We supply survey and inspection teams who look at roofs, plant rooms and structures at close range.
They need a camera quadcopter with a guard round each propeller, and we want to make it ourselves.

1. Volume: 200 a year. It is a premium product: reliability and repair come before price, but tooling must earn its keep.
2. It travels assembled, without its payload, in a case of 750 x 750 x 180 mm inside.
3. Mass ready to fly, without payload: 2 kg at most.
4. Payload: 200 g, carried under the body on four M3 screws at 52 x 33 mm. It may hang 50 mm down and must clear the ground.
5. Without payload it hovers for 0.18 h on one charge and draws 255 W at most. Our customers' chargers are for 14.8 V lithium packs.
6. With payload, full lift is at least twice the weight, for gusts.
7. People will pick it up by one guard. Each guard takes 20 N upward at its outermost point.
8. It will brush walls and pipes. No wire may show outside.
9. It lands on hard ground at up to 1 m/s.
10. Dry weather, air from 0 to 40 °C. Condensation must not stop the electronics.
11. The battery is changed by hand, with gloves and no tools, and can't be fitted the wrong way round.
12. It gives live forward video, distance ahead and below, satellite position and heading, and it carries position lights.
13. A broken guard is changed in the field with hand tools, and a broken arm at the bench. A propeller must not fit the wrong motor.

We have an assembly bench, a small machine shop and an electronics line. Our usual suppliers cast, forge, machine, mould plastics and rubber, print plastics and metal, form sheet and tube, extrude, lay up composites, paint and anodise.

## Design

## Four loads that size the frame

I set a mass budget of 1,550 g. The pieces add up to about 1,710 g, so I size on that. With payload the craft weighs 1.91 kg x 9.81 = 18.7 N.

- Hover: 4.2 N a rotor, 4.7 N with payload.
- Full thrust: about 10 N up at each motor seat.
- Lifting by a guard: 20 N at the far rim, 406 mm from the craft's centre.
- Landing: ½ x 1.91 x 1² = 0.96 J.

## Rotors that fit the case and the power limit

The rotors stand on a 410 mm square, inside rings of 240 mm. That makes 650 x 650 mm.

| Choice | Taken | Alternative | Why it loses |
|---|---|---|---|
| Propeller | 203 mm, four blades | 178 mm | a disc 23 % smaller needs about 14 % more hover power, and there is none to spare |
| | | 254 mm | fits the case, but the guard's lever grows by about a fifth |
| Arms | fixed | folding | the case needs no fold, and four hinges add play |
| Guard | ring on one yoke | spokes from the motor | spokes lie in the downwash, and the ring no longer comes off with two screws |
| | | four joined rings | stiffer, but one break takes out the whole frame |

Hover takes 0.072 N m at 6,500 rpm, or 49 W a shaft. Four shafts at 80 % efficiency draw 245 W, and the electronics about 8 W. A 4 Ah pack at 14.8 V holds 59 Wh; 80 % of that lasts 0.186 h at 255 W.

The 2216 motor gives 0.12 N m continuously and 0.185 N m at 18 A. At that peak I estimate 10.7 N of lift. Each motor turns on two 684 bearings and drives directly. Clockwise hubs have two flats and the others a square, so neither seats on the wrong motor.

## A ring held at one side

The posts stand 175 mm from the centre, so 20 N at the far rim has a lever of 231 mm. That is 4.6 N m, and it reaches the posts as twist: 2.3 N m in each side of the ring. A plain open channel is weak in twist. I therefore close the 8 x 14 mm channel with a zigzag of 68 ribs. The walls grow from 1.2 mm at the far rim to 1.9 mm at the posts.

At worst the ring levers about the post's edge, 4 mm from the screws, and each M3 screw takes about 20 x 235 / 8 = 590 N. Inserts 8 mm long spread that in the ring.

The blade corners sweep a radius of 102 mm and the ring starts at 112 mm, which leaves 10 mm.

## Arms that carry thrust and leads

Each arm is a 15 x 1 mm tube with three motor leads inside. Lifting by the guard bends it by 20 x 329 = 6.6 N m at the collar's end, or 46 MPa with the brace ignored.

I choose phenolic laminate. It doesn't conduct, so a chafed lead can't short to it, and it bonds well. Carbon tube is stiffer, and the laminate pays for that. At 7 GPa a thrust of 10 N bends the unbraced tube by about 4 mm. A brace runs 11 mm below and 17 mm beside the tube, from hull to yoke, to stiffen it.

The hull's side ends 3 mm short of each position light, so a small eave on it roofs the light's lead. The motor leads cross a 7 mm hole in the motor cup, and a lug on the pod's stub plugs it from below. With three vents of 5 mm the plugged cup would have only 53 mm² for air outside the stub's rim; at 6.4 mm they give 81 mm², about as much as with the hole open.

## A pack that goes in one way

The pack slides in from the tail between four rails. Rebates along its top edges match the upper rails, so it won't enter upside down or backwards. Pinching two ribbed tabs draws in their barbs. The pack lands on two stops 0.5 mm short of the socket's face, so the connector isn't the stop.

At full thrust the four motors draw 72 A. A 70 A fuse could blow there and drop the craft. The pack therefore has a 100 A fuse, which still carries 80 A if heat takes a fifth off it, and a cut-out at 90 A, which only a fault can draw. Plug and terminals are rated 80 A. At 72 A the 12 AWG leads gain about 2.4 K a second. The thinner motor leads gain about 4 K, or 40 K in 10 s, so the flight controller allows full thrust for 10 s at a time and then holds each motor to 12 A. That still lifts 4 x 10.7 x 0.12 / 0.185 = 28 N, 1.5 times the weight with payload.

## Getting 17 W out of a closed hull

In a hard climb the speed controller loses about 17 W. A fan would draw dust over the boards. Instead, a soft pad of 32 x 46 mm, squeezed to 4.5 mm, leads the heat to the aluminium belly plate. At 5 W/mK it has 0.0045 / (5 x 0.00147) = 0.6 K/W, so it drops 10 K. Plate to air is the larger, uncertain part. Both boards are to be varnished, and no vent lies under them.

In a sustained climb the plate could run 35 to 70 K above the air and burn a hand. A sensor on the speed controller therefore reports the board's temperature, and from 60 °C the flight controller eases the climb, though not the lift against gusts. The plate is cooler than the board, and a brief touch of metal at 60 °C doesn't burn yet.

## Legs that give

Each pair of legs is one bent tube, 8 x 1.5 mm. The belly plate presses it into two rubber pads, and the groove lets it rise 1.2 mm. Drilled and bolted legs would be weakest at the hole. The belly stands 59.5 mm above the ground.

## Keeping radios, compass and leads apart

The compass sits in the nose, 38 mm ahead of the pack, with stainless screws near it. The radio antennas sit on the tail's sides, and the video antenna on the hull's rear slope. The motor leads are 20 AWG, the supply leads 12 AWG. One plug joins the nose to a loom with a spare turn, and a second joins the video transmitter to its antenna's lead.

## What is worth a mould at 200 a year

| Pieces | Material | Process | What it asks of the shape |
|---|---|---|---|
| Hull, tray, covers, louvre panels, nose, sensor carrier, antenna guards, battery case and cap | PA12 | nylon powder print | 0.25 to 0.3 mm play at most fits; inserts for most screws |
| Collars, yokes, cores, stubs, tips, skid tees | PA12 | nylon powder print | 0.35 mm over a tube for the bond |
| Guard rings, pods, propellers | PA6-GF30 | injection moulding | draft, even walls, one ring for both hands |
| Rim bumper | EPDM | moulded | flat underside |
| Leg pads; skid end rings | EPDM | laser-cut; cut from hose | plain sections |
| Arm and skid tubes | phenolic laminate | sawn; arm tubes drilled | stock section |
| Belly plate | aluminium 5052-H32 | laser, brake | inside bends of 1 mm |
| Motor cup | aluminium 6061-T6 | turned, milled | round base |
| Leg hoop | aluminium 6061-T6 | bent tube | two bends in one plane |
| Heat spreader | aluminium 6063-T6 | sawn profile | constant section |
| Cell pad | foam | laser-cut | flat |
| Two controllers | FR4 | etched, assembled | – |

Rings and pods run to 800 a year and propellers to 400 of each hand, which speaks for moulds; whether they earn their keep against printing must be priced before release. There are only 200 hulls, and their four diagonal sockets would need slides in every direction.

Motors, cells, camera, sensors, radios, lights, connectors and fasteners are bought.

## Order of assembly, and what comes off again

The hull's inserts go in first. Each arm is bonded up with its motor, pushed into the hull and bolted from below. Then come the speed controller, motor plugs, flight controller, leg hoops, belly plate and skids. The tray, hood, top shell and nose close the body. Guards, propellers and the pack go on last.

A ring lifts off over its propeller after two screws. An arm takes longer: nose, shell, hood, tray and flight controller come off to reach its plug, and the belly plate to reach its bolts.

## Check against the brief

| Target | Verdict |
|---|---|
| 200 a year, premium | processes suit it; not costed |
| Case 750 x 750 x 180 mm | met: 650 x 650 x 150 mm |
| 2 kg | met by the sum of the pieces, 1.71 kg; 160 g over my own budget |
| 200 g payload, 50 mm deep | met standing, 9.5 mm to spare; leg flex in a landing to be tested |
| 0.18 h, 255 W | to be tested; almost no margin. With payload about 300 W and 9 min |
| Chargers for 14.8 V packs | voltage met by four cells in series; an adapter to the blade plug and a way to balance the cells aren't in the model yet and must be added |
| Lift twice the weight | to be tested: 42.8 / 18.7 = 2.3 by estimate, for 10 s at a time |
| 20 N on a guard | to be tested, the ring's twist and its inserts first |
| Brushing walls; no wires outside | wires met: eaves hide the lights' leads and lugs the motors'; guards to be tested |
| Landing at 1 m/s | to be tested; I estimate 1.5 J against 0.96 J |
| 0 to 40 °C, condensation | to be tested; the bought modules need varnish too, clear of lenses and contacts |
| Battery by hand | no tools and one way in: met; gloves to be tested |
| Video, ranges, position, heading, lights | all fitted; the compass's error from the supply current is to be measured up to 72 A and corrected for, and how far aft a payload may reach before it blocks the height sensor is to be worked out |
| Repair, keyed propellers | met for ring, arm and keying, though an arm is a long bench job; missed if a yoke breaks, as it is bonded to its arm |

Weak spots, all still open:

- A level knock above roughly 0.7 m/s can push a ring into the blades.
- Hover alone also heats the belly plate, which the limit on the climb can't ease, and a payload bracket covers part of it. The motors must never run with the plate or its pad off.
- The laminate arms may resonate low enough to disturb the gyroscope.
- The motors are unsealed, so the condensation test must take in their bearings and windings; if they suffer, the motors need sealed bearings or lacquer.

To do next. The model that follows doesn't have the changes to rings, yokes and charging yet. All seven hold up its release, 1 to 4 and 7 for safety:

1. Rings: more gap to the blades or a stiffer hold, worked out for the speed flown beside walls and tested. The hover power that this and the other six cost in mass must be saved elsewhere, as only 2 W is spare.
2. Pack: test hot that fuse, cut-out, plug and leads carry 72 A for 10 s, as a blown fuse drops the craft.
3. Belly plate: measure it after a long hover with payload in air of 40 °C; if it can burn a hand, it needs more surface or a cover.
4. Arms: measure the resonance on a tether before free flight; stiffen the tubes if the gyroscope suffers.
5. Yokes: a sleeve in two halves, screwed tight instead of bonded, so that it comes off between collar and pod once the belly plate is off and the brace unscrewed; its grip and the change in the field are to be tested.
6. Motors: check their cooling with the hole under each pod plugged.
7. Charging: add an adapter from the blade plug to the customers' chargers, and a balance socket wired to the pack's cells.

design.py (build123d, millimetres) builds the pieces and their assembly, and ends with product, the parts list, where each made piece names the folder of its shop programs. Its other words: bodies: what moves as one, the first standing still; joins: how the copies of a body hold; joints: a tree, each at 0 in the pose drawn; after: joints that move first; holds_by: the pair that keeps a setting, or hand, or load; stops: copies that meet at the end of a range; cables: drawn only; order: each copy with the way it comes from, and how far; show: about six seconds of the product at work; comes_out: pulls right out; limbs: a latch, tab or flap that bends as part of its piece; yearly: how many are made in a year; spec: the ratings, loads, sizes and flows of such a product; drives: what moves each axis; tools: tool points with their payload; balances: it walks, flies, swims or balances. Part 1 of 3:

FILE: design.py
"""Camera quadcopter with ring guards. The nose points to -y; the rotors stand on a square round the z axis."""

import math
from functools import cache

from build123d import *


CUT = Mode.SUBTRACT
KEEP = Mode.INTERSECT
UP, DOWN = (0, 0, 1), (0, 0, -1)
SIDES = (1, -1)
FIT = 0.25  # play a side between printed pieces
BOND = 0.35  # a printed bore is so much over the tube that is bonded in it
SEAM = 0.25  # each cover stands back so far from a seam
INSERT_LONG = 4  # heat-set inserts, in holes of d + 1
LEAD_IN = 1

# Arms. In an arm's frame x runs out along the tube, and the brace lies at +y for hand 1.
ROTOR_PITCH = 410
ARM_REACH = ROTOR_PITCH / math.sqrt(2)
ARM_Z = 81
ARMS = {"front left": (-45, 1), "rear left": (45, -1), "rear right": (135, 1), "front right": (-135, -1)}  # angle, hand (1 turns clockwise)
TUBE_D, TUBE_WALL = 15, 1
TUBE_ROOT, TUBE_LONG = 31, 239
ARM_BOLTS, ARM_BOLT_SEAT = (35.5, 44), 66.6  # from below, through hull, collar and tube into the core
ARM_CORE_D, ARM_CORE_WIDE, ARM_CORE_LONG, ARM_CORE_TOP = 12.7, 7, 18, 5.8
SPIGOT_PIN_AT, SPIGOT_PIN, SPIGOT_PIN_HOLE = 259, (2, 4), (2.1, 2.9)  # flush under the tube, bonded in a blind hole: it clocks the pod and backs its bond
COLLAR_FLATS, COLLAR_END = 21, 77
LIGHT_AT, LIGHT_SIZE, LIGHT_SUNK = 68.5, (14, 6, 2), 1
LIGHT_WIRE_R, LIGHT_PLUG_WAY = 9.6, (5.6, 3.4)
PHASE_D, PHASE_OFF = 1.8, -4.6  # the motor's leads pass the core one above the other

# Guards
RING_R, RING_WIDE, RING_HIGH, RING_Z = 120, 8, 14, 90
RING_WALL, RING_ROOT_WALL, RING_ROOF = 1.2, 1.9, 1.5  # open underneath; the walls thicken from the far rim to the posts
RING_RIBS, RIB_SLANT, RIB_HALF, RING_DRAFT = 72, 2, 0.4, 1  # a zigzag of ribs closes the channel against twist; slant and half width in degrees
RIB_SLANT_STEEP = 1.2  # a rib that would end just short of a boss leaves room for the core
RING_FILLET = 0.6  # in all corners of the pockets between the ribs, and at the lip's root
RING_MID = RING_R - RING_WIDE / 2
LIP_HIGH, LIP_WALL, LIP_ARC, LIP_RAMP = 3, 1.5, 61, 5  # arc and ramp in degrees to each side
LIP_TURN = 17  # the lip's middle is turned so far from the arm toward the brace
POST_ANGLE, POST = 8.5, 8  # a post is as deep as the ring is wide
POST_OFF = RING_MID * math.sin(math.radians(POST_ANGLE))
POST_AT = ARM_REACH - RING_MID * math.cos(math.radians(POST_ANGLE))
POST_SCREW_SEAT, POST_PILOT, RING_INSERT_LONG = 68.5, (5.5, 0.8), 8
SLEEVE_D, SLEEVE_LONG = 19, 14
BRACE_WIDE, BRACE_HIGH, BRACE_Z = 8, 9, 65.5
BRACE_ROOT, BRACE_SCREW_AT = 24, 28.5
BRACE_RAMP = (75, 7.8)  # over this length the floor of the brace's channel rises so high toward the post

# Pods and rotors. Heights from the motor's seat, unless named _Z.
MOTOR_Z = 65.5
POD_R, POD_HIGH, POD_STEP = 19, 25.5, 7.5
POD_SPLIT = ARM_Z - MOTOR_Z
POD_SHOULDER = ARM_REACH - TUBE_ROOT - TUBE_LONG
SPIGOT_D, SPIGOT_BORE, SPIGOT_LONG = 12.75, 6.4, 22
SPIGOT_BORE_UP = 1.5  # leaves a thick floor for the pin
POD_SCREW_ANGLE, POD_SCREW_HIGH, POD_SCREW_SEAT = 60, 20, 18.93
CUP_FLANGE_R, CUP_FOOT_R, CUP_FLOOR, CUP_RIM = 18.2, 15.5, 2.5, 0.7
CUP_OUT_R, CUP_IN_R, CUP_HIGH = 17, 14.45, 22.5
CUP_EAR, CUP_SHIELD = (4.5, 11.5), (-15.25, -13)  # of the wall stay two ears beyond this x and y, and between these x a shield for the leads
CUP_WAY_R, CUP_WAY_D, CUP_WAY_HIGH = 13.6, 7, 3.5  # the leads pass under the shield, below the bell's rim
CUP_BOSS_R, CUP_BOSS_LONG, CUP_RELIEF_D, CUP_RELIEF = 4, 5, 6.5, 1
CUP_VENT_R, CUP_VENT_D = 14, 6.4
STUB_TOP_R, STUB_END_R, STUB_END_Z, TIP_Z, TIP_SCREW_Z = 12.3, 8.2, 45, 41.5, 43.5
MOTOR_D, MOTOR_HIGH, STATOR_D, STATOR_HIGH = 27.9, 29, 22, 16  # 2216 outrunner
MOTOR_HOLES, MOTOR_TURN = ((8, 0), (0, 9.5), (-8, 0), (0, -9.5)), 45  # 16 x 19 motor base, M3
MOTOR_BEARINGS = (1.5, 21)  # two 684
DRIVE_D, DRIVE_HIGH, STUD_LONG, HUB_BORE = 7.5, 2.5, 12, 5.1  # M5 stud
DRIVE_FLATS = {1: (5.6, 10), -1: (6.2, 6.2)}  # two flats drive a clockwise hub and a square the other, so that neither seats on the wrong motor
HUB_R, HUB_HIGH, HUB_SPLIT = 15, 6.5, 3.5
HUB_CROWN, HUB_FILLET = 0.1, 0.8  # the hub's wall draws both ways from the split; radius at the blades' roots and in the hub's pockets
PROP_R, BLADE_EDGE = 101.5, 0.5
BLADE_TURN = 45  # the blades lie on the mould's diagonals, which keeps it small
BLADE = ((11, 16, 11, 2.6, 0.5, 3), (24, 20.5, 14, 2.4, 1.8, 2.9), (37, 23.5, 16, 2.2, 3.3, 2.6), (50, 19.5, 16, 2, 3.2, 2.2),
         (63, 14.6, 16, 1.7, 2.8, 1.8), (76, 12, 16, 1.5, 2.4, 1.5), (89, 12.3, 16, 1.3, 2.9, 1.4), (PROP_R, 13, 16, 1.2, 3.5, 1.4))

# Landing gear
SKID_X, SKID_Z, SKID_D, SKID_FRONT, SKID_LONG = 80, 6.5, 10, -158, 355
SKID_RING_D, SKID_RING_BORE, SKID_RING_LONG = 13, 9.6, 11
LEG_D, LEG_WALL, LEG_BEND_R, LEG_SPLAY, LEG_RAKE = 8, 1.5, 34, 13, 45
HOOP_Y, HOOP_Z = (-42, 62), 64.5
HOOP_PAD, HOOP_PAD_X, HOOP_SQUEEZE, HOOP_TRAVEL = (10, 6.4, 3), 25, 0.5, 1.2  # the belly plate presses each hoop into two rubber pads, which spring a landing
HOOP_PAD_Z = HOOP_Z + LEG_D / 2 - HOOP_SQUEEZE
BELLY_SCREWS = [(s * HOOP_PAD_X, y + inboard * 7.5) for y, inboard in zip(HOOP_Y, SIDES) for s in SIDES]
LEG_DROP = (HOOP_Z - SKID_Z) / math.sin(math.radians(LEG_RAKE))
LEG_RUN = LEG_DROP * math.cos(math.radians(LEG_RAKE))
HOOP_CORNER = SKID_X - LEG_DROP * math.tan(math.radians(LEG_SPLAY))
LEG_SHORT, TEE_HIGH = 11.5, 23  # along the leg from the skid's axis: the leg's end, the tee's mouth

# Hull. Side profiles are (y, z).
HULL_HALF, CORE_HALF, HULL_WALL, DECK_Z = 36.5, 32, 1.6, 94.5
HULL_FRONT, HULL_REAR = -72, 98
BELLY_Z, BELLY_T, BELLY_FRONT, BELLY_REAR, BELLY_TOP = 59.5, 1, -47.7, 72.3, 67.3
BELLY_HALF = HULL_HALF - HULL_WALL - FIT
BELLY_FLOOR = BELLY_Z + BELLY_T
BELLY_VENTS, BELLY_VENT_SIZE = [(s * 28.5, y) for s in SIDES for y in (-9, -3, 3, 9, 41.5, 46.5)], (10, 3)  # none lies under a board
PAYLOAD_HOLES = (52, 33)  # four M3 inserts in the hull, for screws that reach 7 deep at most
HULL_SIDE = ((BELLY_FRONT, 67.6), (HULL_FRONT, 92), (HULL_FRONT, DECK_Z), (HULL_REAR, DECK_Z), (HULL_REAR, 93), (BELLY_REAR, 67.6))
HULL_ROOM = ((-44.8, 67), (-70.3, 92.6), (-70.3, DECK_Z - HULL_WALL), (95.5, DECK_Z - HULL_WALL), (69.4, 67))
CHEEK_INNER = ((-51, BELLY_Z), (-51.5, 66), (-72, 80.5), (-74.5, 95), (-72.5, 107), (-68, 111), (-54, 111), (-40, DECK_Z), (99, DECK_Z), (99, 91.5), (75, 66), (75, BELLY_Z))
CHEEK_OUTER = ((-49.3, BELLY_Z), (-49.5, 66), (-68.5, 80.5), (-71.5, 95), (-69.5, 105), (-66, 110), (-54, 110), (-41, DECK_Z), (98, DECK_Z), (98, 92.5), (74, 67), (74, BELLY_Z))
HORN = ((HULL_FRONT, DECK_Z), (HULL_FRONT, 107), (-68, 111), (-54, 111), (-54, DECK_Z))
HORN_X, HORN_TOP, HORN_R, CRADLE_REAR, CRADLE_TOP = 28.6, 109, 7, -62, 105.7
SOCKET_WALL = 2
BULKHEAD_Y, BULKHEAD_T, BULKHEAD_WAY, BULKHEAD_WAY_Z = 36.2, 2.4, 20, 82  # tie the left sockets to the right ones
USB_WINDOW, USB_Z = (14, 8), 84.5  # takes the grip of a USB-C plug, 12.35 x 6.5, and shows the status light

# Covers. Rows: y, half width and height of the roof, half width and height of the shoulder, half width at the deck.
WALL = 1.5
BODY_ROWS = ((-53, 19.5, 140.7, 28.3, 134.3, 28.2), (-13, 18.6, 146.8, 32.6, 138.2, 31), (27, 17.5, 149.6, 36, 138.8, 32.3),
             (67, 16.6, 148, 38.4, 134.4, 33), (107, 15.9, 143.4, 40.4, 126.5, 33.5))
BODY_FLARE = (104, 114)  # the side flares out between these heights
NOSE_ROWS = ((-111, 18.5, 123, 24, 118.5, 21.5), (-96.5, 19, 129, 25, 123.6, 21.5), (-82, 19.3, 133.6, 26.2, 127.8, 21.5),
             (-67.5, 19.4, 137.3, 27.2, 131.1, 21.5), (-53, 19.4, 140.2, 28, 133.9, 21.5))
NOSE_FLARE = (106, 113)
NOSE_TIP, NOSE_SEAM, TAIL_END, NOSE_HALF, NOSE_CHIN = NOSE_ROWS[0][0], BODY_ROWS[0][0], BODY_ROWS[-1][0], NOSE_ROWS[0][5], 91
NOSE_CORNER = (20.7, 5, 8)  # half width of the flat face; width and depth of the bevel beside it
CHIN_R, JOWL, JOWL_AT = 3.5, (5.4, 9, 1.2), (17.8, 102.2)  # the nose's rounded lower edges, and the bulge on each side of the lens
NOSE_OPENING = ((10.5, 112.6), (9.8, 110), (11.5, 108.4), (15.3, 108.4), (15.3, 102.5), (14.2, 99.3), (18.4, 97.5), (18.8, 94), (17, 91.5), (17, 84))
BLOCK_HALF, BLOCK_REAR, BLOCK_TOP, BLOCK_SLOPE, BLOCK_CORNER = 11.4, -73.5, 138, 7, 3
HOOD_SEAM = (34.5, 29.5, 53.5)  # y on the roof, x of the step, y on the side
GABLE_Z = 119
LOUVRE = ((20.2, -50.5), (26.3, -50.5), (30.4, -13), (34, 29), (18.3, 30.5), (19.3, -13))  # in plan
LOUVRE_PITCH, LOUVRE_SLOT, LOUVRE_ANGLE = 9, 1.5, 62
SHELL_SCREWS, HOOD_SCREW, COVER_SCREW_Z = (-30, 27), 70, 100
COVER_PAD_X, COVER_SEAT_X = 27, 29.2
NOSE_SCREW, NOSE_SEAT_X, NOSE_PLAY = (-67, 100.5), 23.8, 0.15  # the screws draw the thin walls across their play
CARRIER_HALF = NOSE_HALF - WALL - NOSE_PLAY
EAR_X, ANTENNA_AT, ANTENNA_D = 40.3, (87.5, 106.5), 18
EAR_SCREWS, EAR_SCREW_Z, EAR_SEAT_X = (78, 97), 121.5, 42.5
EAR_LOBE = ((69, 2.4, 119, 125), (86, 6.6, 116.3, 126.4), (103.5, 8.2, 116.3, 126.2))  # y, thickness, bottom, top
EAR_SHIELD = ((46.5, 122), (50, 121.5), (52, 118), (52, 105), (49.6, 98.5), (44.6, 93), (42.6, 94.7), (47, 100), (48.8, 105.4), (48.8, 117), (46.5, 117))

# Optics
LENS_Z, BEZEL_R, CAMERA, CAMERA_Y = 103.4, 8.9, 19, -94  # 19 mm camera between side plates, M2
PORT_AT, PORT_R, PORT_FRONT, PORT_LONG = (12.3, 89.3), 4.1, -115, 12
SHELF_Z, VIDEO_Z, VIDEO_Y, VIDEO_SIDE, VIDEO_HOLES, VIDEO_HIGH = 113.5, 117.5, -78.5, 27, 20, 4  # 20 mm stack, M2
COMPASS, COMPASS_Y, COMPASS_Z = (10, 10, 2), -103, 125.5  # in the nose's block, as far from the pack and its leads as the body allows
NOSE_SOCKET, NOSE_SOCKET_AT = (13, 7, 4.4), (7.2, -81, 86.4)  # the middle of its mouth's lower edge
VIDEO_ANTENNA, VIDEO_ANTENNA_UP = (18, 8, 1), 0.525  # so far up the hull's rear slope it sees the ground, a quarter wave from belly plate and cells
SINK_BASE, SINK_HIGH, SINK_FINS, SINK_FIN, SINK_PITCH = 1.5, 9, 4, 1, 4

# Battery and tray
CELLS, CELLS_FRONT = (40, 135, 32), -50.5  # taped to the case's floor, with room beside and above to swell
CELL_PAD, CELL_PAD_ROOM = (26, 26, 8), 5.5  # foam that takes up the cells' length
CASE_HALF, CASE_WALL, CASE_HIGH, CASE_FRONT, CASE_REAR = 22, 1.2, 36.8, -58, 110
GRILLE_HALF, GRILLE_SUNK, GRILLE_T = 19, 1.5, 2
TRAY_T, TRAY_PLAY = 1.5, 0.3
CASE_Z = DECK_Z + TRAY_T
CASE_TOP = CASE_Z + CASE_HIGH
ARCH_Z = CASE_TOP + 0.5
REBATE = (3, 2.2)  # along the pack's top edges, for the tray's rails: they guide it, and refuse it upside down or backwards
CAP_FACE, CAP_BULKHEAD = CASE_FRONT - 2, 1.5
PLUG, PLUG_UP, BLADE_LONG = (16, 8, 8), 2.7, 6.5
SOCKET_FACE = CAP_FACE - 0.5  # the pack lands on the tray's stops, short of the socket
SOCKET_SCREW, TRAY_SCREW, LEAD_AT, LEAD_WAY = (12, -64.5), (18, 78), (3.2, -65), (14, 7)  # the way passes a ring lug
SOCKET_SLOT = (4.3, 2.9)  # the tray is located at its mouth, and its far end floats fore and aft under the socket's screws
MOUTH_FRONT, MOUTH_HALF = 86, 25.3  # the tray's frame round the pack's mouth
TAB_ROOT, TAB_STIFF, TAB_Z, TAB_SLIT = 78, 88, (99.3, 118.2), 0.8  # squeeze tabs in the pack's sides, which bend between these y
TAB_PIVOT, TAB_BEND, TAB_RIBS = 82.5, 5.8, (101, 104.5, 108)  # degrees of bend, and ribs for finger and thumb
TAB_T, CATCH_Y, BARB_PLAY, BARB_HIGH, BARB_LONG, BARB_Z = (1.45, 2), 96, 0.6, 1.2, 5, (103, 114)
GNSS_Y, GNSS_HOLES = 30, 26
GNSS_Z = ARCH_Z + TRAY_T + 4.5
COAX_AT = (26.5, 80)

# Boards
BOARD_T = 1.6
ESC_SIZE, ESC_HOLES, ESC_Z = (42.6, 71), (30, 63), 65
PHASE_X, PHASE_Y, PHASE_PITCH, PHASE_HOLE = 19, 6.5, 3.5, 1.9
MOTOR_PLUG, MOTOR_SOCKET_HIGH, MOTOR_PLUG_HIGH = (5.4, 12), 8, 5  # three bullets in an MR30 face, keyed by one square end
PLUG_GRIP = 0.02  # a plug is so much a side over its socket
SUPPLY_X, SUPPLY_Y, SUPPLY_HOLE = 5.5, -31, 2.6
TERMINAL_D, TERMINAL_HIGH, LUG_T, LUG_BARREL, LUG_LONG = 7, 6, 0.8, 5.4, 13
ESC_TOP = ESC_Z + BOARD_T
GAP_PAD, GAP_PAD_Y = (32, 46, 5), -4  # under the bridges and the shunt: it leads their heat to the belly plate, which squeezes it by a tenth
FC_SIDE, FC_HOLES, FC_LUG_Z, DAMPER_FLANGE = 37, 30.5, 84.5, 1.6  # 30.5 mm stack, M3; the dampers' flanges as squeezed from 1.8
FC_Z = FC_LUG_Z + DAMPER_FLANGE
LIGHT_SOCKET_X = 8.9
DOWN_SENSOR_Y, DOWN_SENSOR_HOLES, DOWN_WINDOW, BEAM_TOP = 46, 16, (10, 6), 71.4


def prism(plane, points, depth, both=False, mode=Mode.ADD):
    """Extrudes a polygon along its plane's normal."""
    with BuildSketch(plane, mode=Mode.PRIVATE) as outline:
        Polygon(*points, align=None)
    return extrude(outline.sketch, amount=depth, dir=plane.z_dir, both=both, mode=mode)


def turned(points, mode=Mode.ADD):
    """Revolves a polygon of (radius, z) about z."""
    with BuildSketch(Plane.XZ, mode=Mode.PRIVATE) as outline:
        Polygon(*points, align=None)
    return revolve(outline.sketch, Axis.Z, mode=mode)


def rod(start, way, d, long):
    return Solid.make_cylinder(d / 2, long, Plane(start, z_dir=way))


def block(x, y, z):
    """A box between two values on each axis."""
    return Solid.make_box(abs(x[1] - x[0]), abs(y[1] - y[0]), abs(z[1] - z[0]), Plane((min(x), min(y), min(z))))


def countersink(at, way):
    """The seat of an ISO 10642 M3 head; way points into the work."""
    return Solid.make_cone(3.36, 1.5, 1.86, Plane(at, z_dir=way))


def both_sides(shape):
    return [shape, shape.mirror(Plane.YZ)]


def whole(half):
    """A half outline, with its mirror image about the first axis' zero."""
    return [*half, *[(-u, v) for u, v in reversed(half)]]


def corners(wide, long):
    return [(i * wide / 2, j * long / 2) for i in SIDES for j in SIDES]


def inset(points, by):
    """A counter-clockwise polygon with each side moved inward."""
    moved = []
    for before, here, after in zip([points[-1], *points[:-1]], points, [*points[1:], points[0]]):
        a, b = (Vector(p[1] - q[1], q[0] - p[0]).normalized() for p, q in ((before, here), (here, after)))
        shift = (a + b) * (by / (1 + a.dot(b)))
        moved.append((here[0] + shift.X, here[1] + shift.Y))
    return moved


def mirrored(piece, about=Plane.XZ):
    with BuildPart() as other:
        mirror(piece, about)
    return other.part


@cache
def skin(rows, flare, wall=0):
    """The faceted body through its rows; with a wall, the room inside it."""
    sections = []
    for y, roof, top, side, shoulder, foot in rows:
        outline = inset(whole([(foot, 80), (foot, flare[0]), (side, flare[1]), (side, shoulder), (roof, top)]), wall)
        sections.append(Wire.make_polygon([(x, y, z) for x, z in outline]))
    return Solid.make_loft(sections)


def body_skin(wall=0):
    return skin(BODY_ROWS, BODY_FLARE, wall)


def octagon(flats, start, end, corner=0):
    """An eight-sided bar along x."""
    with BuildPart() as bar:
        with BuildSketch(Plane.YZ.offset(start)) as section:
            RegularPolygon(flats / 2, 8, major_radius=False, rotation=22.5)
            if corner:
                fillet(section.vertices(), corner)
        extrude(amount=end - start)
    return bar.part


def in_each_arm(shapes):
    """Features given in one arm's frame, on all four arms."""
    return [Rot(0, 0, angle) * (s if hand > 0 else s.mirror(Plane.XZ)) for angle, hand in ARMS.values() for s in shapes]


LIGHT_FACET = Rot(45, 0, 0)  # turns the collar's top onto the facet that faces away from the brace


# ---------------------------------------------------------------- hull

def arm_socket():
    """What the hull has for one arm: socket, bolt spine, brace socket, and a lug for the flight controller."""
    stack_at, end_wall = FC_HOLES / math.sqrt(2), TUBE_ROOT - SOCKET_WALL
    with BuildPart() as socket:
        add(Pos(0, 0, ARM_Z + FIT) * octagon(COLLAR_FLATS + 2 * (FIT + SOCKET_WALL), end_wall, 70))
        with BuildSketch(Plane.XY.offset(ARM_BOLT_SEAT)):
            SlotCenterPoint((sum(ARM_BOLTS) / 2, 0), (ARM_BOLTS[1], 0), 7)
        extrude(amount=ARM_Z - ARM_BOLT_SEAT)
        reach = BRACE_WIDE / 2 + SOCKET_WALL
        add(block((BRACE_ROOT - 1.6, 45), (POST_OFF - reach, POST_OFF + reach), (BRACE_Z - SOCKET_WALL, BRACE_Z + BRACE_HIGH + SOCKET_WALL)))
        add([rod((stack_at, 0, FC_LUG_Z), DOWN, 7, INSERT_LONG), block((stack_at, end_wall + 1), (-3, 3), (FC_LUG_Z - INSERT_LONG, FC_LUG_Z))])
    return socket.part


def make_hull():
    inner = HULL_HALF - HULL_WALL
    with BuildPart() as hull:
        # Core between two bevelled cheeks, whose horns cradle the nose
        prism(Plane.YZ, HULL_SIDE, CORE_HALF, both=True)
        cheek = Solid.make_loft([Wire.make_polygon([(x, y, z) for y, z in side]) for x, side in ((CORE_HALF, CHEEK_INNER), (HULL_HALF, CHEEK_OUTER))], ruled=True)
        add(both_sides(cheek))
        add(both_sides(prism(Plane.YZ.offset(HORN_X), HORN, CORE_HALF - HORN_X, mode=Mode.PRIVATE)))
        with BuildSketch(Plane.XZ):
            with Locations((0, HORN_TOP)):
                Rectangle(2 * HULL_HALF + 2, 2 * HORN_R)
                RectangleRounded(2 * HULL_HALF, 4 * HORN_R, HORN_R, align=(Align.CENTER, Align.MAX), mode=CUT)
        extrude(amount=80, mode=CUT)
        add(both_sides(block((NOSE_HALF + NOSE_PLAY, HORN_X), (HULL_FRONT, CRADLE_REAR), (DECK_Z, CRADLE_TOP))))
        # Hollow, open to the belly and through the deck
        prism(Plane.YZ, HULL_ROOM, inner, both=True, mode=CUT)
        add(block((-inner, inner), (BELLY_FRONT - 0.3, BELLY_REAR + 0.3), (50, HULL_SIDE[0][1])), mode=CUT)
        with BuildSketch(Plane.XY.offset(DECK_Z)):
            with Locations((0, 9)):
                RectangleRounded(42, 124, 6)
            SlotOverall(58, 8)  # way for the satellite receiver's lead
            with Locations((0, LEAD_AT[1])):
                SlotOverall(*LEAD_WAY)
            with Locations(*[(s * COAX_AT[0], COAX_AT[1]) for s in SIDES]):
                Circle(2.5)
        extrude(amount=-HULL_WALL, mode=CUT)
        add(block((-8.8, 8.8), (HULL_FRONT - 1, -63), (88, 92.7)), mode=CUT)  # leads and air to the nose
        with BuildSketch(Plane.YZ.offset(HULL_HALF)):
            with Locations((0, USB_Z)):
                RectangleRounded(*USB_WINDOW, 2.5)
        extrude(amount=-HULL_WALL, mode=CUT)
        # Arm sockets, bulkheads, cross beams for the leg hoops, and bosses
        within = block((-inner - 0.8, inner + 0.8), (-70, 70), (0, DECK_Z))
        add([socket & within for socket in in_each_arm([arm_socket()])])
        for s in SIDES:
            with BuildSketch(Plane.XZ.offset(-s * BULKHEAD_Y)):
                with Locations((0, (HOOP_Z + DECK_Z) / 2)):
                    Rectangle(2 * inner, DECK_Z - HOOP_Z)
                with Locations((0, BULKHEAD_WAY_Z)):
                    RectangleRounded(BULKHEAD_WAY, BULKHEAD_WAY, 3, mode=CUT)
            extrude(amount=BULKHEAD_T, dir=(0, s, 0))
            add(block((-inner, inner), (s * BULKHEAD_Y, s * (BULKHEAD_Y + 10)), (DECK_Z - HULL_WALL, DECK_Z)))
        for y, inboard in zip(HOOP_Y, SIDES):
            across = (y - inboard * 4.5, y + inboard * 5.8)
            add([block((-inner, inner), across, (HULL_SIDE[0][1], BEAM_TOP)), *both_sides(block((HOOP_PAD_X - 7, inner), across, (BEAM_TOP, BEAM_TOP + 3))),
                 *both_sides(block((HOOP_PAD_X - 3, inner), (y + inboard * 4, across[1]), (BELLY_FLOOR, BEAM_TOP)))])
        add(block((-0.7, 0.7), (HOOP_Y[0] - 3, -BULKHEAD_Y), (BEAM_TOP, 79)))  # parts the two supply lugs
        add([rod((x, y, BELLY_FLOOR), UP, 6.5, 10.5) for x, y in BELLY_SCREWS + corners(*PAYLOAD_HOLES)])
        add([rod((x, y, ESC_TOP), UP, 6.6, 10) for x, y in corners(*ESC_HOLES)])
        add(both_sides(rod((*SOCKET_SCREW, DECK_Z), DOWN, 6.2, 6)) + both_sides(rod((*TRAY_SCREW, DECK_Z), DOWN, 11, 7)))
        # Seats of collars and braces, with ways for the leads
        seat = Pos(0, 0, ARM_Z + FIT) * octagon(COLLAR_FLATS + 2 * FIT, TUBE_ROOT, 75)  # the bolts draw the collar onto its floor
        brace = block((BRACE_ROOT, 50), (POST_OFF - BRACE_WIDE / 2 - FIT, POST_OFF + BRACE_WIDE / 2 + FIT), (BRACE_Z, BRACE_Z + BRACE_HIGH + 2 * FIT))
        window = rod((TUBE_ROOT + 1, 0, ARM_Z), (-1, 0, 0), 12.6, 5) & block((0, 40), (-7, -3), (70, 90))  # its rim keeps the leads off the tube's edge
        phases = window + block((TUBE_ROOT - SOCKET_WALL, TUBE_ROOT + 1), (-5, 6), (73, FC_LUG_Z - INSERT_LONG))  # passes the motor's plug
        wide, high = LIGHT_PLUG_WAY
        light = Pos(0, 0, ARM_Z) * LIGHT_FACET * block((TUBE_ROOT - 4, TUBE_ROOT + 1), (-wide / 2, wide / 2), (LIGHT_WIRE_R - high / 2 - 0.6, LIGHT_WIRE_R + high / 2 - 0.6))
        eave = Pos(0, 0, ARM_Z) * LIGHT_FACET * block((HULL_HALF * math.sqrt(2), LIGHT_AT - LIGHT_SIZE[0] / 2 - FIT), (-2.5, 2.5), (COLLAR_FLATS / 2, COLLAR_FLATS / 2 + SOCKET_WALL))
        add(in_each_arm([eave]))  # roofs the light's lead between hull and light
        add(in_each_arm([seat, brace]), mode=CUT)
        add(in_each_arm([phases, light]), mode=CUT)
        # Grooves in which the leg hoops can rise, and pockets for their pads
        groove, (long, wide, thick) = LEG_D + 0.3, HOOP_PAD
        for y in HOOP_Y:
            with BuildSketch(Plane.YZ):
                with Locations((y, HOOP_Z + LEG_D / 2 + HOOP_TRAVEL - 10)):
                    SlotOverall(20, groove, rotation=90)
            extrude(amount=40, both=True, mode=CUT)
            add(both_sides(block((HOOP_PAD_X - long / 2, HOOP_PAD_X + long / 2), (y - wide / 2, y + wide / 2), (HOOP_Z, HOOP_PAD_Z + thick))), mode=CUT)
        # Screw and insert holes
        add(in_each_arm([rod((x, 0, ARM_BOLT_SEAT), UP, 3.4, 6) for x in ARM_BOLTS] + [rod((BRACE_SCREW_AT, POST_OFF, BRACE_Z), DOWN, 2.5, 3)]), mode=CUT)
        add([rod((x, y, FC_LUG_Z), DOWN, 4, 5) for x, y in corners(FC_HOLES, FC_HOLES)]
            + [rod((x, y, ESC_TOP), UP, 3.5, 5.5) for x, y in corners(*ESC_HOLES)]
            + [rod((x, y, BELLY_FLOOR), UP, 3.5, 6.5) for x, y in BELLY_SCREWS] + [rod((x, y, BELLY_FLOOR), UP, 4, 7.5) for x, y in corners(*PAYLOAD_HOLES)]
            + both_sides(rod((*SOCKET_SCREW, DECK_Z), DOWN, 3.5, 5.2)) + both_sides(rod((*TRAY_SCREW, DECK_Z), DOWN, 4, 8))
            + both_sides(rod((NOSE_HALF, *NOSE_SCREW), (1, 0, 0), 2.8, 5)), mode=CUT)
        add(both_sides(rod((*TRAY_SCREW, DECK_Z), DOWN, 8 + 2 * FIT, TRAY_T)) + both_sides(rod((NOSE_SEAT_X, *NOSE_SCREW), (1, 0, 0), 5.4, 15)), mode=CUT)
    return hull.part


def make_belly_plate():
    """Flat underside on z = 0; its two flanges close the hull fore and aft."""
    high = BELLY_TOP - BELLY_Z
    with BuildPart() as plate:
        for inside, mode in ((0, Mode.ADD), (BELLY_T, CUT)):
            with BuildSketch(Plane.YZ) as section:
                with Locations((BELLY_FRONT + inside, inside)):
                    Rectangle(BELLY_REAR - BELLY_FRONT - 2 * inside, high, align=Align.MIN)
                fillet(section.vertices().group_by(Axis.Y)[0], 2 * BELLY_T - inside)
            extrude(amount=BELLY_HALF, both=True, mode=mode)
        with BuildSketch():
            with Locations(*BELLY_VENTS):
                SlotOverall(*BELLY_VENT_SIZE)
            with Locations(*BELLY_SCREWS):
                Circle(1.45)
            with GridLocations(*PAYLOAD_HOLES, 2, 2):
                Circle(1.7)
            with Locations((0, DOWN_SENSOR_Y)):
                SlotOverall(*DOWN_WINDOW)
                with GridLocations(DOWN_SENSOR_HOLES, 0, 2, 1):
                    Circle(1.1)
        extrude(amount=BELLY_T, mode=CUT)
    return plate.part


# ---------------------------------------------------------------- covers

def ahead_of_seam(by):
    """All that lies ahead of the stepped seam between top shell and hood, moved back by so much."""
    roof, step, side = HOOD_SEAM
    with BuildPart() as zone:
        prism(Plane.XY.offset(DECK_Z), whole([(60, NOSE_SEAM + SEAM), (60, side + by), (step - by, side + by), (step - by, roof + by)]), 70)
    return zone.part


def louvre_window(by):
    with BuildPart() as window:
        prism(Plane.XY.offset(128), inset(LOUVRE, by), 30)
    return window.part


def cover_pads(places):
    """Pads inside the lower band, which bear on the tray's bosses, and their holes."""
    pads = [boss & body_skin(0.5) for y in places for boss in both_sides(rod((COVER_PAD_X, y, COVER_SCREW_Z), (1, 0, 0), 8, 8))]
    holes = [both_sides(rod((x, y, COVER_SCREW_Z), (1, 0, 0), d, 10)) for y in places for x, d in ((COVER_PAD_X - 1, 2.8), (COVER_SEAT_X, 5.2))]
    return pads, holes


def make_top_shell():
    pads, holes = cover_pads(SHELL_SCREWS)
    _, roof, top, *_ = BODY_ROWS[0]
    with BuildPart() as shell:
        add(body_skin())
        add(body_skin(WALL), mode=CUT)
        add(ahead_of_seam(-SEAM), mode=KEEP)
        # Rebated windows for the louvre panels
        add(both_sides((body_skin(1) & louvre_window(-1.2)) - body_skin(2.4)))
        add(both_sides(louvre_window(0) - body_skin(1.3)), mode=CUT)
        add(both_sides(louvre_window(1.2)), mode=CUT)
        # Tab under the nose's roof
        prism(Plane.YZ, ((NOSE_SEAM - 3.5, top - 4.3), (NOSE_SEAM + 3, top - 3.6), (NOSE_SEAM + 3, top - 0.6), (NOSE_SEAM + 0.6, top - 0.6),
                         (NOSE_SEAM + 0.6, top - 2.3), (NOSE_SEAM - 3.5, top - 3.1)), roof - 2, both=True)
        add(pads)
        for hole in holes:
            add(hole, mode=CUT)
    return shell.part


def make_louvre_left():
    with BuildPart() as panel:
        add(body_skin(0.15) & louvre_window(FIT))
        add(body_skin(1.27) - louvre_window(1.2 + FIT), mode=CUT)  # a thin rim lies in the rebate
        add(body_skin(2.3), mode=CUT)
        with BuildSketch(Plane.XY.offset(128)):
            with Locations(*[(26, -44 + k * LOUVRE_PITCH) for k in range(10)]):
                Rectangle(50, LOUVRE_SLOT, rotation=-LOUVRE_ANGLE)
            Polygon(*inset(LOUVRE, 2.4), align=None, mode=KEEP)
        extrude(amount=30, mode=CUT)
    return panel.part


def make_louvre_right():
    return mirrored(make_louvre_left(), Plane.YZ)


def make_tail_hood():
    pads, holes = cover_pads([HOOD_SCREW])
    roof, mouth = HOOD_SEAM[0], CASE_HALF + TRAY_PLAY

    def stepped(rear, gable, gable_z):
        return prism(Plane.YZ, ((0, DECK_Z), (rear, DECK_Z), (rear, gable_z), (gable, gable_z), (gable, 160), (0, 160)), 60, both=True, mode=Mode.PRIVATE)

    with BuildPart() as hood:
        add(body_skin() & stepped(HULL_REAR, TAIL_END + 1, GABLE_Z))
        # Flat seats for the antennas and their guards
        add(both_sides(rod((30, *ANTENNA_AT), (1, 0, 0), ANTENNA_D + 1.5, EAR_X - 30)))
        add(both_sides(block((34, EAR_X), (EAR_LOBE[0][0] + 1, EAR_LOBE[-1][0] - 0.5), (GABLE_Z + 0.5, 124.5))))
        add(body_skin(WALL) & stepped(HULL_REAR - WALL, TAIL_END - 3.5, GABLE_Z + WALL), mode=CUT)
        add(both_sides(rod((29, *ANTENNA_AT), (1, 0, 0), ANTENNA_D - 2, EAR_X - 29 - WALL)), mode=CUT)
        add(ahead_of_seam(SEAM), mode=CUT)
        # Sunk gable over the battery's mouth
        add(body_skin(3) & block((-45, 45), (TAIL_END - 2, TAIL_END + 1), (GABLE_Z + 3, 150)), mode=CUT)
        add(block((-mouth, mouth), (90, TAIL_END + 1), (DECK_Z, ARCH_Z)), mode=CUT)
        add(block((-MOUTH_HALF - FIT, MOUTH_HALF + FIT), (90, HULL_REAR + FIT), (DECK_Z, ARCH_Z)), mode=CUT)
        # Lip under the top shell, pads and insert bosses
        lip = (body_skin(1.65) & block((-27, 27), (roof - 2.5, roof + 1), (138, 155))) + (body_skin(1) & block((-27, 27), (roof + 1, roof + 3.5), (138, 155)))
        add(lip - body_skin(2.8))
        add(pads + [boss for y in EAR_SCREWS for boss in both_sides(rod((35, y, EAR_SCREW_Z), (1, 0, 0), 5.4, EAR_X - 35))])
        for hole in holes:
            add(hole, mode=CUT)
        add([hole for y in EAR_SCREWS for hole in both_sides(rod((34, y, EAR_SCREW_Z), (1, 0, 0), 3, 8))] + both_sides(rod((35, *ANTENNA_AT), (1, 0, 0), 4, 8)), mode=CUT)
    return hood.part


def make_antenna_guard_left():
    with BuildPart() as guard:
        for y, thick, bottom, top in EAR_LOBE:
            with BuildSketch(Plane.XZ.offset(-y)) as section:
                with Locations((EAR_X, bottom)):
                    Rectangle(thick, top - bottom, align=Align.MIN)
                fillet(section.vertices().group_by(Axis.X)[-1], 0.55 * thick)
        loft()
        with BuildSketch(Plane.XZ.offset(-EAR_LOBE[1][0] - 0.5)) as shield:
            Polygon(*EAR_SHIELD, align=None)
            fillet(shield.vertices().filter_by(lambda v: v.X > 49), 4)
        extrude(amount=18, dir=(0, 1, 0))
        prism(Plane.XZ.offset(-EAR_LOBE[2][0]), ((EAR_X, 96), (45, 96), (48.5, 100), (50, 106), (50, 118), (EAR_X, 118)), WALL)  # web behind the antenna
        add([rod((EAR_X, y, EAR_SCREW_Z), (1, 0, 0), 2.3, 5) for y in EAR_SCREWS], mode=CUT)
        add([rod((EAR_SEAT_X, y, EAR_SCREW_Z), (1, 0, 0), 4.2, 12) for y in EAR_SCREWS], mode=CUT)
    return guard.part


def make_antenna_guard_right():
    return mirrored(make_antenna_guard_left(), Plane.YZ)


def nose_block(wall):
    """The raised block over the compass; with a wall, the room inside it."""
    crest = BLOCK_TOP - (BLOCK_REAR - NOSE_TIP + 2) * math.tan(math.radians(BLOCK_SLOPE))
    side = [(NOSE_TIP - 2, crest), (NOSE_TIP - 2, 125), (NOSE_TIP - 4, 121.5), (NOSE_TIP - 4, 118.5), (BLOCK_REAR, 118.5), (BLOCK_REAR, BLOCK_TOP)]
    with BuildPart() as raised:
        with BuildSketch(Plane.YZ) as profile:
            Polygon(*inset(side, wall), align=None)
            fillet(profile.vertices().sort_by_distance((*side[0], 0))[0], 8 - wall)
        extrude(amount=BLOCK_HALF - wall, both=True)
        fillet(raised.edges().filter_by(Axis.Z).group_by(Axis.Y)[-1], BLOCK_CORNER - wall)
        if not wall:
            fillet([e for f in raised.faces().filter_by(Axis.X) for e in f.edges() if e.center().Y < BLOCK_REAR - BLOCK_CORNER - 1], 1)
    return raised.part


def make_nose():
    flat, wide, deep = NOSE_CORNER
    plan = whole([(flat, NOSE_TIP), (flat + wide, NOSE_TIP + deep), (40, NOSE_TIP + deep), (40, NOSE_SEAM + 5)])

    def bevelled(wall):
        return skin(NOSE_ROWS, NOSE_FLARE, wall) & prism(Plane.XY.offset(70), inset(plan, wall), 90, mode=Mode.PRIVATE)

    with BuildPart() as nose:
        add([bevelled(0), nose_block(0)])
        add(bevelled(WALL), mode=CUT)
        add(nose_block(WALL), mode=CUT)
        # Cut back to the chin, the deck, the battery and the seam
        prism(Plane.YZ, ((-120, NOSE_CHIN), (HULL_FRONT - 0.3, NOSE_CHIN), (HULL_FRONT - 0.3, DECK_Z), (CRADLE_REAR, DECK_Z), (CRADLE_REAR, NOSE_FLARE[0] + 3),
                         (NOSE_SEAM - SEAM, NOSE_FLARE[0] + 3), (NOSE_SEAM - SEAM, 150), (-120, 150)), 40, both=True, mode=KEEP)
        with BuildSketch(Plane.XZ.offset(-HULL_FRONT)):
            with Locations((0, NOSE_CHIN)):
                Rectangle(2 * NOSE_HALF + 2, 2 * CHIN_R)
                RectangleRounded(2 * NOSE_HALF + 0.1, 4 * CHIN_R, CHIN_R, align=(Align.CENTER, Align.MIN), mode=CUT)
        extrude(amount=HULL_FRONT - NOSE_TIP, mode=CUT)
        with BuildSketch(Plane.XZ.offset(-NOSE_TIP)):
            with Locations((0, JOWL_AT[1])):
                with GridLocations(2 * JOWL_AT[0], 0, 2, 1):
                    RectangleRounded(*JOWL[:2], 2.4)
        extrude(amount=JOWL[2], taper=45)
        prism(Plane.XZ.offset(-NOSE_TIP + 2), whole(NOSE_OPENING), -WALL - 2.1, mode=CUT)
        add(rod((-25, *NOSE_SCREW), (1, 0, 0), 2.8, 50), mode=CUT)
    return nose.part


def make_sensor_carrier():
    """The black bezel, and behind it the chin, the camera's side plates, the video transmitter's shelf and the compass's post."""
    half, face, back = CARRIER_HALF, NOSE_TIP + WALL + 0.1, HULL_FRONT - 0.5
    floor, front = PORT_AT[1] - PORT_R, (0, -1, 0)
    tub = whole([(15, floor), (half, NOSE_CHIN + 1), (half, 98)])
    with BuildPart() as carrier:
        prism(Plane.XZ.offset(-back), tub, back - face)
        prism(Plane.XZ.offset(-back), [(x, z + 5 * (z > 95)) for x, z in inset(tub, 1.2)], back - face - WALL, mode=CUT)
        add(block((-half, half), (face, face + WALL), (NOSE_CHIN + 1, SHELF_Z + WALL)))
        # Lens ring with six lugs, bars, lobes and the two sensor barrels
        add([rod((0, face, LENS_Z), front, 2 * BEZEL_R, 4), block((-14.6, 14.6), (face - 2.2, face), (LENS_Z - 2, LENS_Z))])
        add(both_sides(rod((15.3, face, 95.2), front, 5.4, 2.4)) + both_sides(rod((PORT_AT[0], PORT_FRONT, PORT_AT[1]), (0, 1, 0), 2 * PORT_R, PORT_LONG)))
        add(block((-PORT_AT[0], PORT_AT[0]), (face - 3, face), (floor + 1, 91.8)))
        add(rod((0, face + WALL, LENS_Z), front, 15, 7), mode=CUT)
        with BuildSketch(Plane.XZ.offset(-face + 2.8)):
            with Locations((0, LENS_Z)):
                with PolarLocations(7.1, 6):
                    Rectangle(1.8, 1.6)
        extrude(amount=1.6)
        add(both_sides(block((10, 14.5), (face - 1, face + WALL), (LENS_Z + 1, LENS_Z + 4.2))), mode=CUT)  # air inlets
        add(both_sides(rod((PORT_AT[0], PORT_FRONT, PORT_AT[1]), (0, 1, 0), 6 + BOND, PORT_LONG - 1.5)), mode=CUT)
        add(both_sides(rod((PORT_AT[0], PORT_FRONT, PORT_AT[1]), (0, 1, 0), 3.4, PORT_LONG + 1)), mode=CUT)
        # Side plates, shelf and lugs
        for s in SIDES:
            prism(Plane.YZ.offset(s * (CAMERA / 2 + NOSE_PLAY)), ((face + 1, 109), (CAMERA_Y - 5, 98), (CAMERA_Y + 5, 98), (VIDEO_Y - 3, SHELF_Z + 1), (face + 1, SHELF_Z + 1)), s * (2 - NOSE_PLAY))
            prism(Plane.YZ.offset(s * half), ((back - 12, 97.5), (back - 0.5, 95), (NOSE_SCREW[0] + 4, 96.6), (NOSE_SCREW[0] + 4, 104.2), (NOSE_SCREW[0] - 5, 104.2)), -s * 1.2)
        add(both_sides(rod((half, *NOSE_SCREW), (-1, 0, 0), 7, 5)))
        add(block((-13, 13), (face + 1, VIDEO_Y + 13), (SHELF_Z, SHELF_Z + WALL)))
        add([block((-2, 2), (COMPASS_Y - 3.5, COMPASS_Y + 3.5), (SHELF_Z, COMPASS_Z)), Pos(0, COMPASS_Y, COMPASS_Z - WALL) * slab(*COMPASS[:2], WALL, 1)])
        add([rod((x, VIDEO_Y + y, SHELF_Z), UP, 5.6, VIDEO_Z - SHELF_Z) for x, y in corners(VIDEO_HOLES, VIDEO_HOLES)])
        add([rod((x, VIDEO_Y + y, VIDEO_Z), DOWN, 3, 5.5) for x, y in corners(VIDEO_HOLES, VIDEO_HOLES)], mode=CUT)
        add(block((-9.4, 9.4), (VIDEO_Y - 6, VIDEO_Y + 6), (SHELF_Z - 1, VIDEO_Z)), mode=CUT)
        add([rod((-13, CAMERA_Y, LENS_Z), (1, 0, 0), 2.3, 26), rod((-25, *NOSE_SCREW), (1, 0, 0), 3.5, 50)], mode=CUT)
    return carrier.part


def make_heat_spreader():
    with BuildPart() as sink:
        Box(VIDEO_SIDE, VIDEO_SIDE, SINK_BASE, align=(Align.CENTER, Align.CENTER, Align.MIN))
        with GridLocations(SINK_PITCH, 0, SINK_FINS, 1):
            Box(SINK_FIN, VIDEO_SIDE, SINK_HIGH, align=(Align.CENTER, Align.CENTER, Align.MIN))
        with GridLocations(VIDEO_HOLES, VIDEO_HOLES, 2, 2):
            Hole(1.1)
    return sink.part


# ---------------------------------------------------------------- battery and tray

def bay(by=0):
    """The section in which the pack slides, widened by so much."""
    side, rail_x, rail_z = CASE_HALF + TRAY_PLAY + by, CASE_HALF - REBATE[0] + TRAY_PLAY + by, CASE_TOP - REBATE[1] + TRAY_PLAY + by
    return whole([(side, CASE_Z - by), (side, rail_z), (rail_x, rail_z), (rail_x, ARCH_Z + by)])


def make_battery_tray():
    """Floor, four rails and three arches round the pack, with its stops, its catches and the covers' bosses."""
    inner, top = CASE_HALF + TRAY_PLAY, ARCH_Z + TRAY_T
    outer, front, rail = inner + TRAY_T, CRADLE_REAR + 0.2, COVER_SCREW_Z + 3.5
    arches = ((-44, -38, outer), (GNSS_Y - 5, GNSS_Y + 5, outer), (MOUTH_FRONT, HULL_REAR, MOUTH_HALF))
    shelf_end = GNSS_Y + GNSS_HOLES / 2 + 4.5
    with BuildPart() as tray:
        add(block((-outer, outer), (front, HULL_REAR), (DECK_Z, rail)))
        add(both_sides(block((inner - REBATE[0], outer), (arches[0][0], HULL_REAR), (CASE_TOP - REBATE[1] + TRAY_PLAY, top))))
        add([block((-half, half), (y0, y1), (DECK_Z, top)) for y0, y1, half in arches])
        prism(Plane.XZ.offset(-CAP_FACE), bay(), CAP_FACE - HULL_REAR, mode=CUT)
        add(Solid.make_loft([Wire.make_polygon([(x, HULL_REAR - LEAD_IN + by, z) for x, z in bay(by)]) for by in (0, LEAD_IN)]), mode=CUT)
        add(both_sides(block((inner, inner + BARB_HIGH + TRAY_PLAY), (CATCH_Y - BARB_LONG - 2, CATCH_Y), (BARB_Z[0] - 0.7, BARB_Z[1] + 0.7))), mode=CUT)
        # The socket's seat, between the two stops
        add(block((-15, 15), (front, CAP_FACE), (CASE_Z, rail)), mode=CUT)
        add(block((-14.7, 14.7), (HULL_FRONT + 1, front), (DECK_Z, CASE_Z)))
        # Shelf of the satellite receiver, ramped toward the mouth
        with BuildSketch(Plane.XY.offset(ARCH_Z)):
            with Locations((0, GNSS_Y)):
                SlotCenterToCenter(GNSS_HOLES, 9, rotation=90)
        extrude(amount=TRAY_T)
        prism(Plane.YZ, ((shelf_end - 3, ARCH_Z), (shelf_end, ARCH_Z), (shelf_end, ARCH_Z + 0.7)), 5, both=True, mode=CUT)
        add([rod((0, GNSS_Y + s * GNSS_HOLES / 2, top), UP, 5, GNSS_Z - top) for s in SIDES])
        add([rod((0, GNSS_Y + s * GNSS_HOLES / 2, ARCH_Z), UP, 1.8, GNSS_Z - ARCH_Z) for s in SIDES], mode=CUT)
        screws = (*SHELL_SCREWS, HOOD_SCREW)
        add([boss for y in screws for boss in both_sides(rod((inner, y, COVER_SCREW_Z), (1, 0, 0), 6.6, COVER_PAD_X - inner))])
        add([rod((-30, y, COVER_SCREW_Z), (1, 0, 0), 3.5, 60) for y in screws], mode=CUT)
        add(both_sides(rod((*TRAY_SCREW, DECK_Z), DOWN, 8, TRAY_T)))
        with BuildSketch(Plane.XY.offset(DECK_Z)):
            RectangleRounded(FC_SIDE + 2, 2 * BULKHEAD_Y, 3)  # over the supply terminals and the flight controller's sockets
            with Locations((0, HOOP_Y[1] - 3)):
                RectangleRounded(34, 24, 4)  # over the radio receiver's antenna plugs
            with Locations((0, LEAD_AT[1])):
                SlotOverall(*LEAD_WAY)
            with Locations(*[(s * SOCKET_SCREW[0], SOCKET_SCREW[1]) for s in SIDES]):
                SlotOverall(*SOCKET_SLOT, rotation=90)
        extrude(amount=TRAY_T, mode=CUT)
        add(both_sides(rod((*TRAY_SCREW, CASE_Z), DOWN, 3.2, 4)), mode=CUT)
        add(both_sides(countersink((*TRAY_SCREW, CASE_Z), DOWN)), mode=CUT)
    return tray.part


def case_section(y, wall=0, rebated=True):
    with BuildSketch(Plane.XZ.offset(-y), mode=Mode.PRIVATE) as section:
        with Locations((0, CASE_Z + CASE_HIGH / 2)):
            RectangleRounded(2 * (CASE_HALF - wall), CASE_HIGH - 2 * wall, max(1.5 - wall, 0.4))
        if rebated:
            with Locations(*[(s * CASE_HALF, CASE_TOP) for s in SIDES]):
                Rectangle(2 * (REBATE[0] + wall), 2 * (REBATE[1] + wall), mode=CUT)
    return section.sketch


PAD_WALL = CELLS_FRONT + CELLS[1] + CELL_PAD_ROOM

def make_battery_case():
    face, barb_y, (low, high) = CASE_REAR - GRILLE_SUNK, CATCH_Y - BARB_PLAY, TAB_Z
    with BuildPart() as case:
        extrude(case_section(CASE_FRONT), amount=CASE_REAR - CASE_FRONT, dir=(0, 1, 0))
        extrude(case_section(CASE_REAR, rebated=False), amount=CASE_REAR - HULL_REAR - 0.5, dir=(0, -1, 0))
        extrude(case_section(CASE_FRONT, CASE_WALL), amount=face - GRILLE_T - CASE_FRONT, dir=(0, 1, 0), mode=CUT)
        # Sunk grille between two side bars
        add(block((-GRILLE_HALF, GRILLE_HALF), (face, CASE_REAR), (low - TAB_SLIT, CASE_TOP)), mode=CUT)
        add(block((-CASE_HALF, CASE_HALF), (face, CASE_REAR), (high, CASE_TOP)), mode=CUT)
        with BuildSketch(Plane.XZ.offset(-CASE_REAR)):
            with Locations((0, CASE_Z + CASE_HIGH / 2 + 0.5)):
                with GridLocations(20.8, 0, 2, 1):
                    with GridLocations(2.6, 0, 6, 1):
                        Rectangle(1.1, CASE_HIGH - 6)
        extrude(amount=4, mode=CUT)
        # Each side bar is the end of a tab, slit free of the wall: pinching both draws their barbs in and grips the pack
        add(both_sides(block((GRILLE_HALF - 3, GRILLE_HALF), (face - GRILLE_T, CASE_REAR), (low, high))), mode=CUT)
        add([slit for z in (low - TAB_SLIT, high) for slit in both_sides(block((GRILLE_HALF - 3, CASE_HALF), (TAB_ROOT, CASE_REAR), (z, z + TAB_SLIT)))], mode=CUT)
        inner, spring, grip = (CASE_HALF - thick for thick in (CASE_WALL, *TAB_T))
        stiff = ((inner, TAB_ROOT - 6), (inner, face), (grip, face), (grip, TAB_STIFF + 2), (spring, TAB_STIFF), (spring, TAB_ROOT - 4))
        barb = ((CASE_HALF, barb_y - BARB_LONG), (CASE_HALF + BARB_HIGH, barb_y - 0.6), (CASE_HALF + BARB_HIGH, barb_y), (CASE_HALF, barb_y))
        for s in SIDES:
            for outline, (z0, z1) in ((stiff, TAB_Z), (barb, BARB_Z)):
                prism(Plane.XY.offset(z0), [(s * x, y) for x, y in outline], z1 - z0)
        add([rib for y in TAB_RIBS for rib in both_sides(rod((CASE_HALF, y, low + 2), UP, 2.4, high - low - 4))])
        # Wall behind the cells' pad
        add(block((-CELL_PAD[0] / 2 - 1, CELL_PAD[0] / 2 + 1), (PAD_WALL, PAD_WALL + 1.5), (CASE_Z + 1, CASE_TOP - 1)))
    return case.part


def make_battery_cap():
    """The plug stands against a bulkhead that shields the cells."""
    low, play, bulkhead = CASE_Z + PLUG_UP, BOND / 2, CELLS_FRONT - CAP_BULKHEAD
    half = PLUG[0] / 2 + play
    with BuildPart() as cap:
        extrude(case_section(CASE_FRONT), amount=CASE_FRONT - CAP_FACE, dir=(0, -1, 0))
        chamfer(cap.edges().group_by(Axis.Y)[0], LEAD_IN)
        extrude(case_section(CASE_FRONT, CASE_WALL + play), amount=CELLS_FRONT - CASE_FRONT, dir=(0, 1, 0))
        extrude(case_section(CASE_FRONT, 2 * CASE_WALL + play), amount=bulkhead - CASE_FRONT, dir=(0, 1, 0), mode=CUT)
        add(block((-half - 1.6, half + 1.6), (CASE_FRONT, bulkhead), (low - 1, low + PLUG[2])))
        add(block((-half, half), (CAP_FACE, bulkhead), (low - play, low + PLUG[2] + play)), mode=CUT)
        add([block((-12, 12), (CASE_FRONT, bulkhead), (CASE_TOP - 4, CASE_TOP)), block((-half, half), (bulkhead, CELLS_FRONT), (CASE_TOP - 10, CASE_TOP))], mode=CUT)
    return cap.part


def pad(long, wide, thick):
    with BuildPart() as piece:
        Box(long, wide, thick, align=(Align.CENTER, Align.CENTER, Align.MIN))
    return piece.part


def make_cell_pad():
    return pad(*CELL_PAD)


# ---------------------------------------------------------------- arms and guards

def make_arm_tube():
    with BuildPart() as tube:
        with BuildSketch(Plane.YZ):
            Circle(TUBE_D / 2)
            Circle(TUBE_D / 2 - TUBE_WALL, mode=CUT)
        extrude(amount=TUBE_LONG)
        add([rod((x - TUBE_ROOT, 0, 0), DOWN, d, TUBE_D) for x, d in (*[(x, 3.2) for x in ARM_BOLTS], (SPIGOT_PIN_AT, SPIGOT_PIN_HOLE[0]))], mode=CUT)
    return tube.part


def make_arm_core():
    """Fills the tube's root over the bolts and holds their inserts."""
    with BuildPart() as core:
        add(rod((TUBE_ROOT, 0, 0), (1, 0, 0), ARM_CORE_D, ARM_CORE_LONG))
        chamfer(core.edges().group_by(Axis.X)[-1], 0.5)
        add(block((0, COLLAR_END), (-ARM_CORE_WIDE / 2, ARM_CORE_WIDE / 2), (-ARM_CORE_D, ARM_CORE_TOP)), mode=KEEP)
        with Locations(*[(x, 0, ARM_CORE_TOP) for x in ARM_BOLTS]):
            CounterBoreHole(1.7, 2, INSERT_LONG)
    return core.part


def make_collar_cw():
    long, wide, _ = LIGHT_SIZE
    with BuildPart() as collar:
        add(octagon(COLLAR_FLATS, TUBE_ROOT, COLLAR_END, corner=3))
        chamfer(collar.edges().group_by(Axis.X)[-1] + collar.edges().group_by(Axis.X)[0], 0.9)
        add(rod((TUBE_ROOT, 0, 0), (1, 0, 0), TUBE_D + BOND, COLLAR_END), mode=CUT)
        chamfer(collar.edges().filter_by(GeomType.CIRCLE).group_by(SortBy.LENGTH)[-1], 0.4)
        add([rod((x, 0, 0), DOWN, 3.4, COLLAR_FLATS) for x in ARM_BOLTS], mode=CUT)
        # Pocket for the position light, and the groove for its lead
        add(LIGHT_FACET * block((LIGHT_AT - long / 2 - BOND / 2, LIGHT_AT + long / 2 + BOND / 2), (-(wide + BOND) / 2, (wide + BOND) / 2), (COLLAR_FLATS / 2 - LIGHT_SUNK, 12)), mode=CUT)
        add(LIGHT_FACET * block((TUBE_ROOT, LIGHT_AT - long / 2), (-1, 1), (LIGHT_WIRE_R - 0.9, 12)), mode=CUT)
    return collar.part


def make_collar_ccw():
    return mirrored(make_collar_cw())


def make_guard_yoke_cw():
    """Brace, cross bar, two posts and the sleeve; z = 0 is the arm's axis."""
    low, top = BRACE_Z - ARM_Z, RING_Z - ARM_Z
    with BuildPart() as yoke:
        with BuildSketch(Plane.YZ.offset(BRACE_ROOT)):
            with Locations((POST_OFF, low + BRACE_HIGH / 2)):
                RectangleRounded(BRACE_WIDE, BRACE_HIGH, 1.2)
        extrude(amount=POST_AT - BRACE_ROOT + 2)
        chamfer(yoke.edges().group_by(Axis.X)[0], 0.6)
        with BuildSketch(Plane.XY.offset(low + 1.8)):
            SlotCenterPoint(((POST_AT + 36) / 2, POST_OFF), (POST_AT - 8, POST_OFF), BRACE_WIDE - 3.6)
        extrude(amount=BRACE_HIGH, mode=CUT)
        ramp, rise = BRACE_RAMP
        prism(Plane.XZ.offset(-POST_OFF), ((POST_AT - ramp, low + 1), (POST_AT, low + 1), (POST_AT, low + rise), (POST_AT - ramp / 3, low + rise)), BRACE_WIDE / 2 - 1.5, both=True)
        with BuildSketch(Plane.XY.offset(low)):
            with Locations((POST_AT, 0)):
                RectangleRounded(BRACE_WIDE + 0.6, 2 * POST_OFF + BRACE_WIDE + 0.6, 2.5)
        extrude(amount=5.5)
        with BuildSketch(Plane.XY.offset(low)):
            with Locations(*[(POST_AT, s * POST_OFF) for s in SIDES]):
                RectangleRounded(POST, POST, 0.8)
        extrude(amount=top - low)
        # Sleeve and web; the ring lies on the sleeve's flat and on both posts
        add(rod((POST_AT - SLEEVE_LONG / 2, 0, 0), (1, 0, 0), SLEEVE_D, SLEEVE_LONG) & block((0, ARM_REACH), (-POST_OFF, POST_OFF), (low, top)))
        add(block((POST_AT - POST / 2, POST_AT + POST / 2), (-POST_OFF, POST_OFF), (-7, 6.5)))
        add(block((POST_AT - 2, POST_AT + 2), (-2.5, 2.5), (low + 1, -TUBE_D / 2)))
        add(rod((POST_AT - SLEEVE_LONG, 0, 0), (1, 0, 0), TUBE_D + BOND, 2 * SLEEVE_LONG), mode=CUT)
        # Pilots into the ring, and screw holes
        add([rod((POST_AT, s * POST_OFF, top), UP, *POST_PILOT) for s in SIDES])
        add([rod((POST_AT, s * POST_OFF, low), UP, 3.3, 30) for s in SIDES] + [rod((BRACE_SCREW_AT, POST_OFF, low), UP, 1.8, 6.5)], mode=CUT)
        add([rod((POST_AT, s * POST_OFF, low), UP, 6.1, POST_SCREW_SEAT - BRACE_Z) for s in SIDES], mode=CUT)
    return yoke.part


def make_guard_yoke_ccw():
    return mirrored(make_guard_yoke_cw())


def polar(radius, angle):
    return radius * math.cos(math.radians(angle)), radius * math.sin(math.radians(angle))


def ring_lean(z):
    return z * math.tan(math.radians(RING_DRAFT))
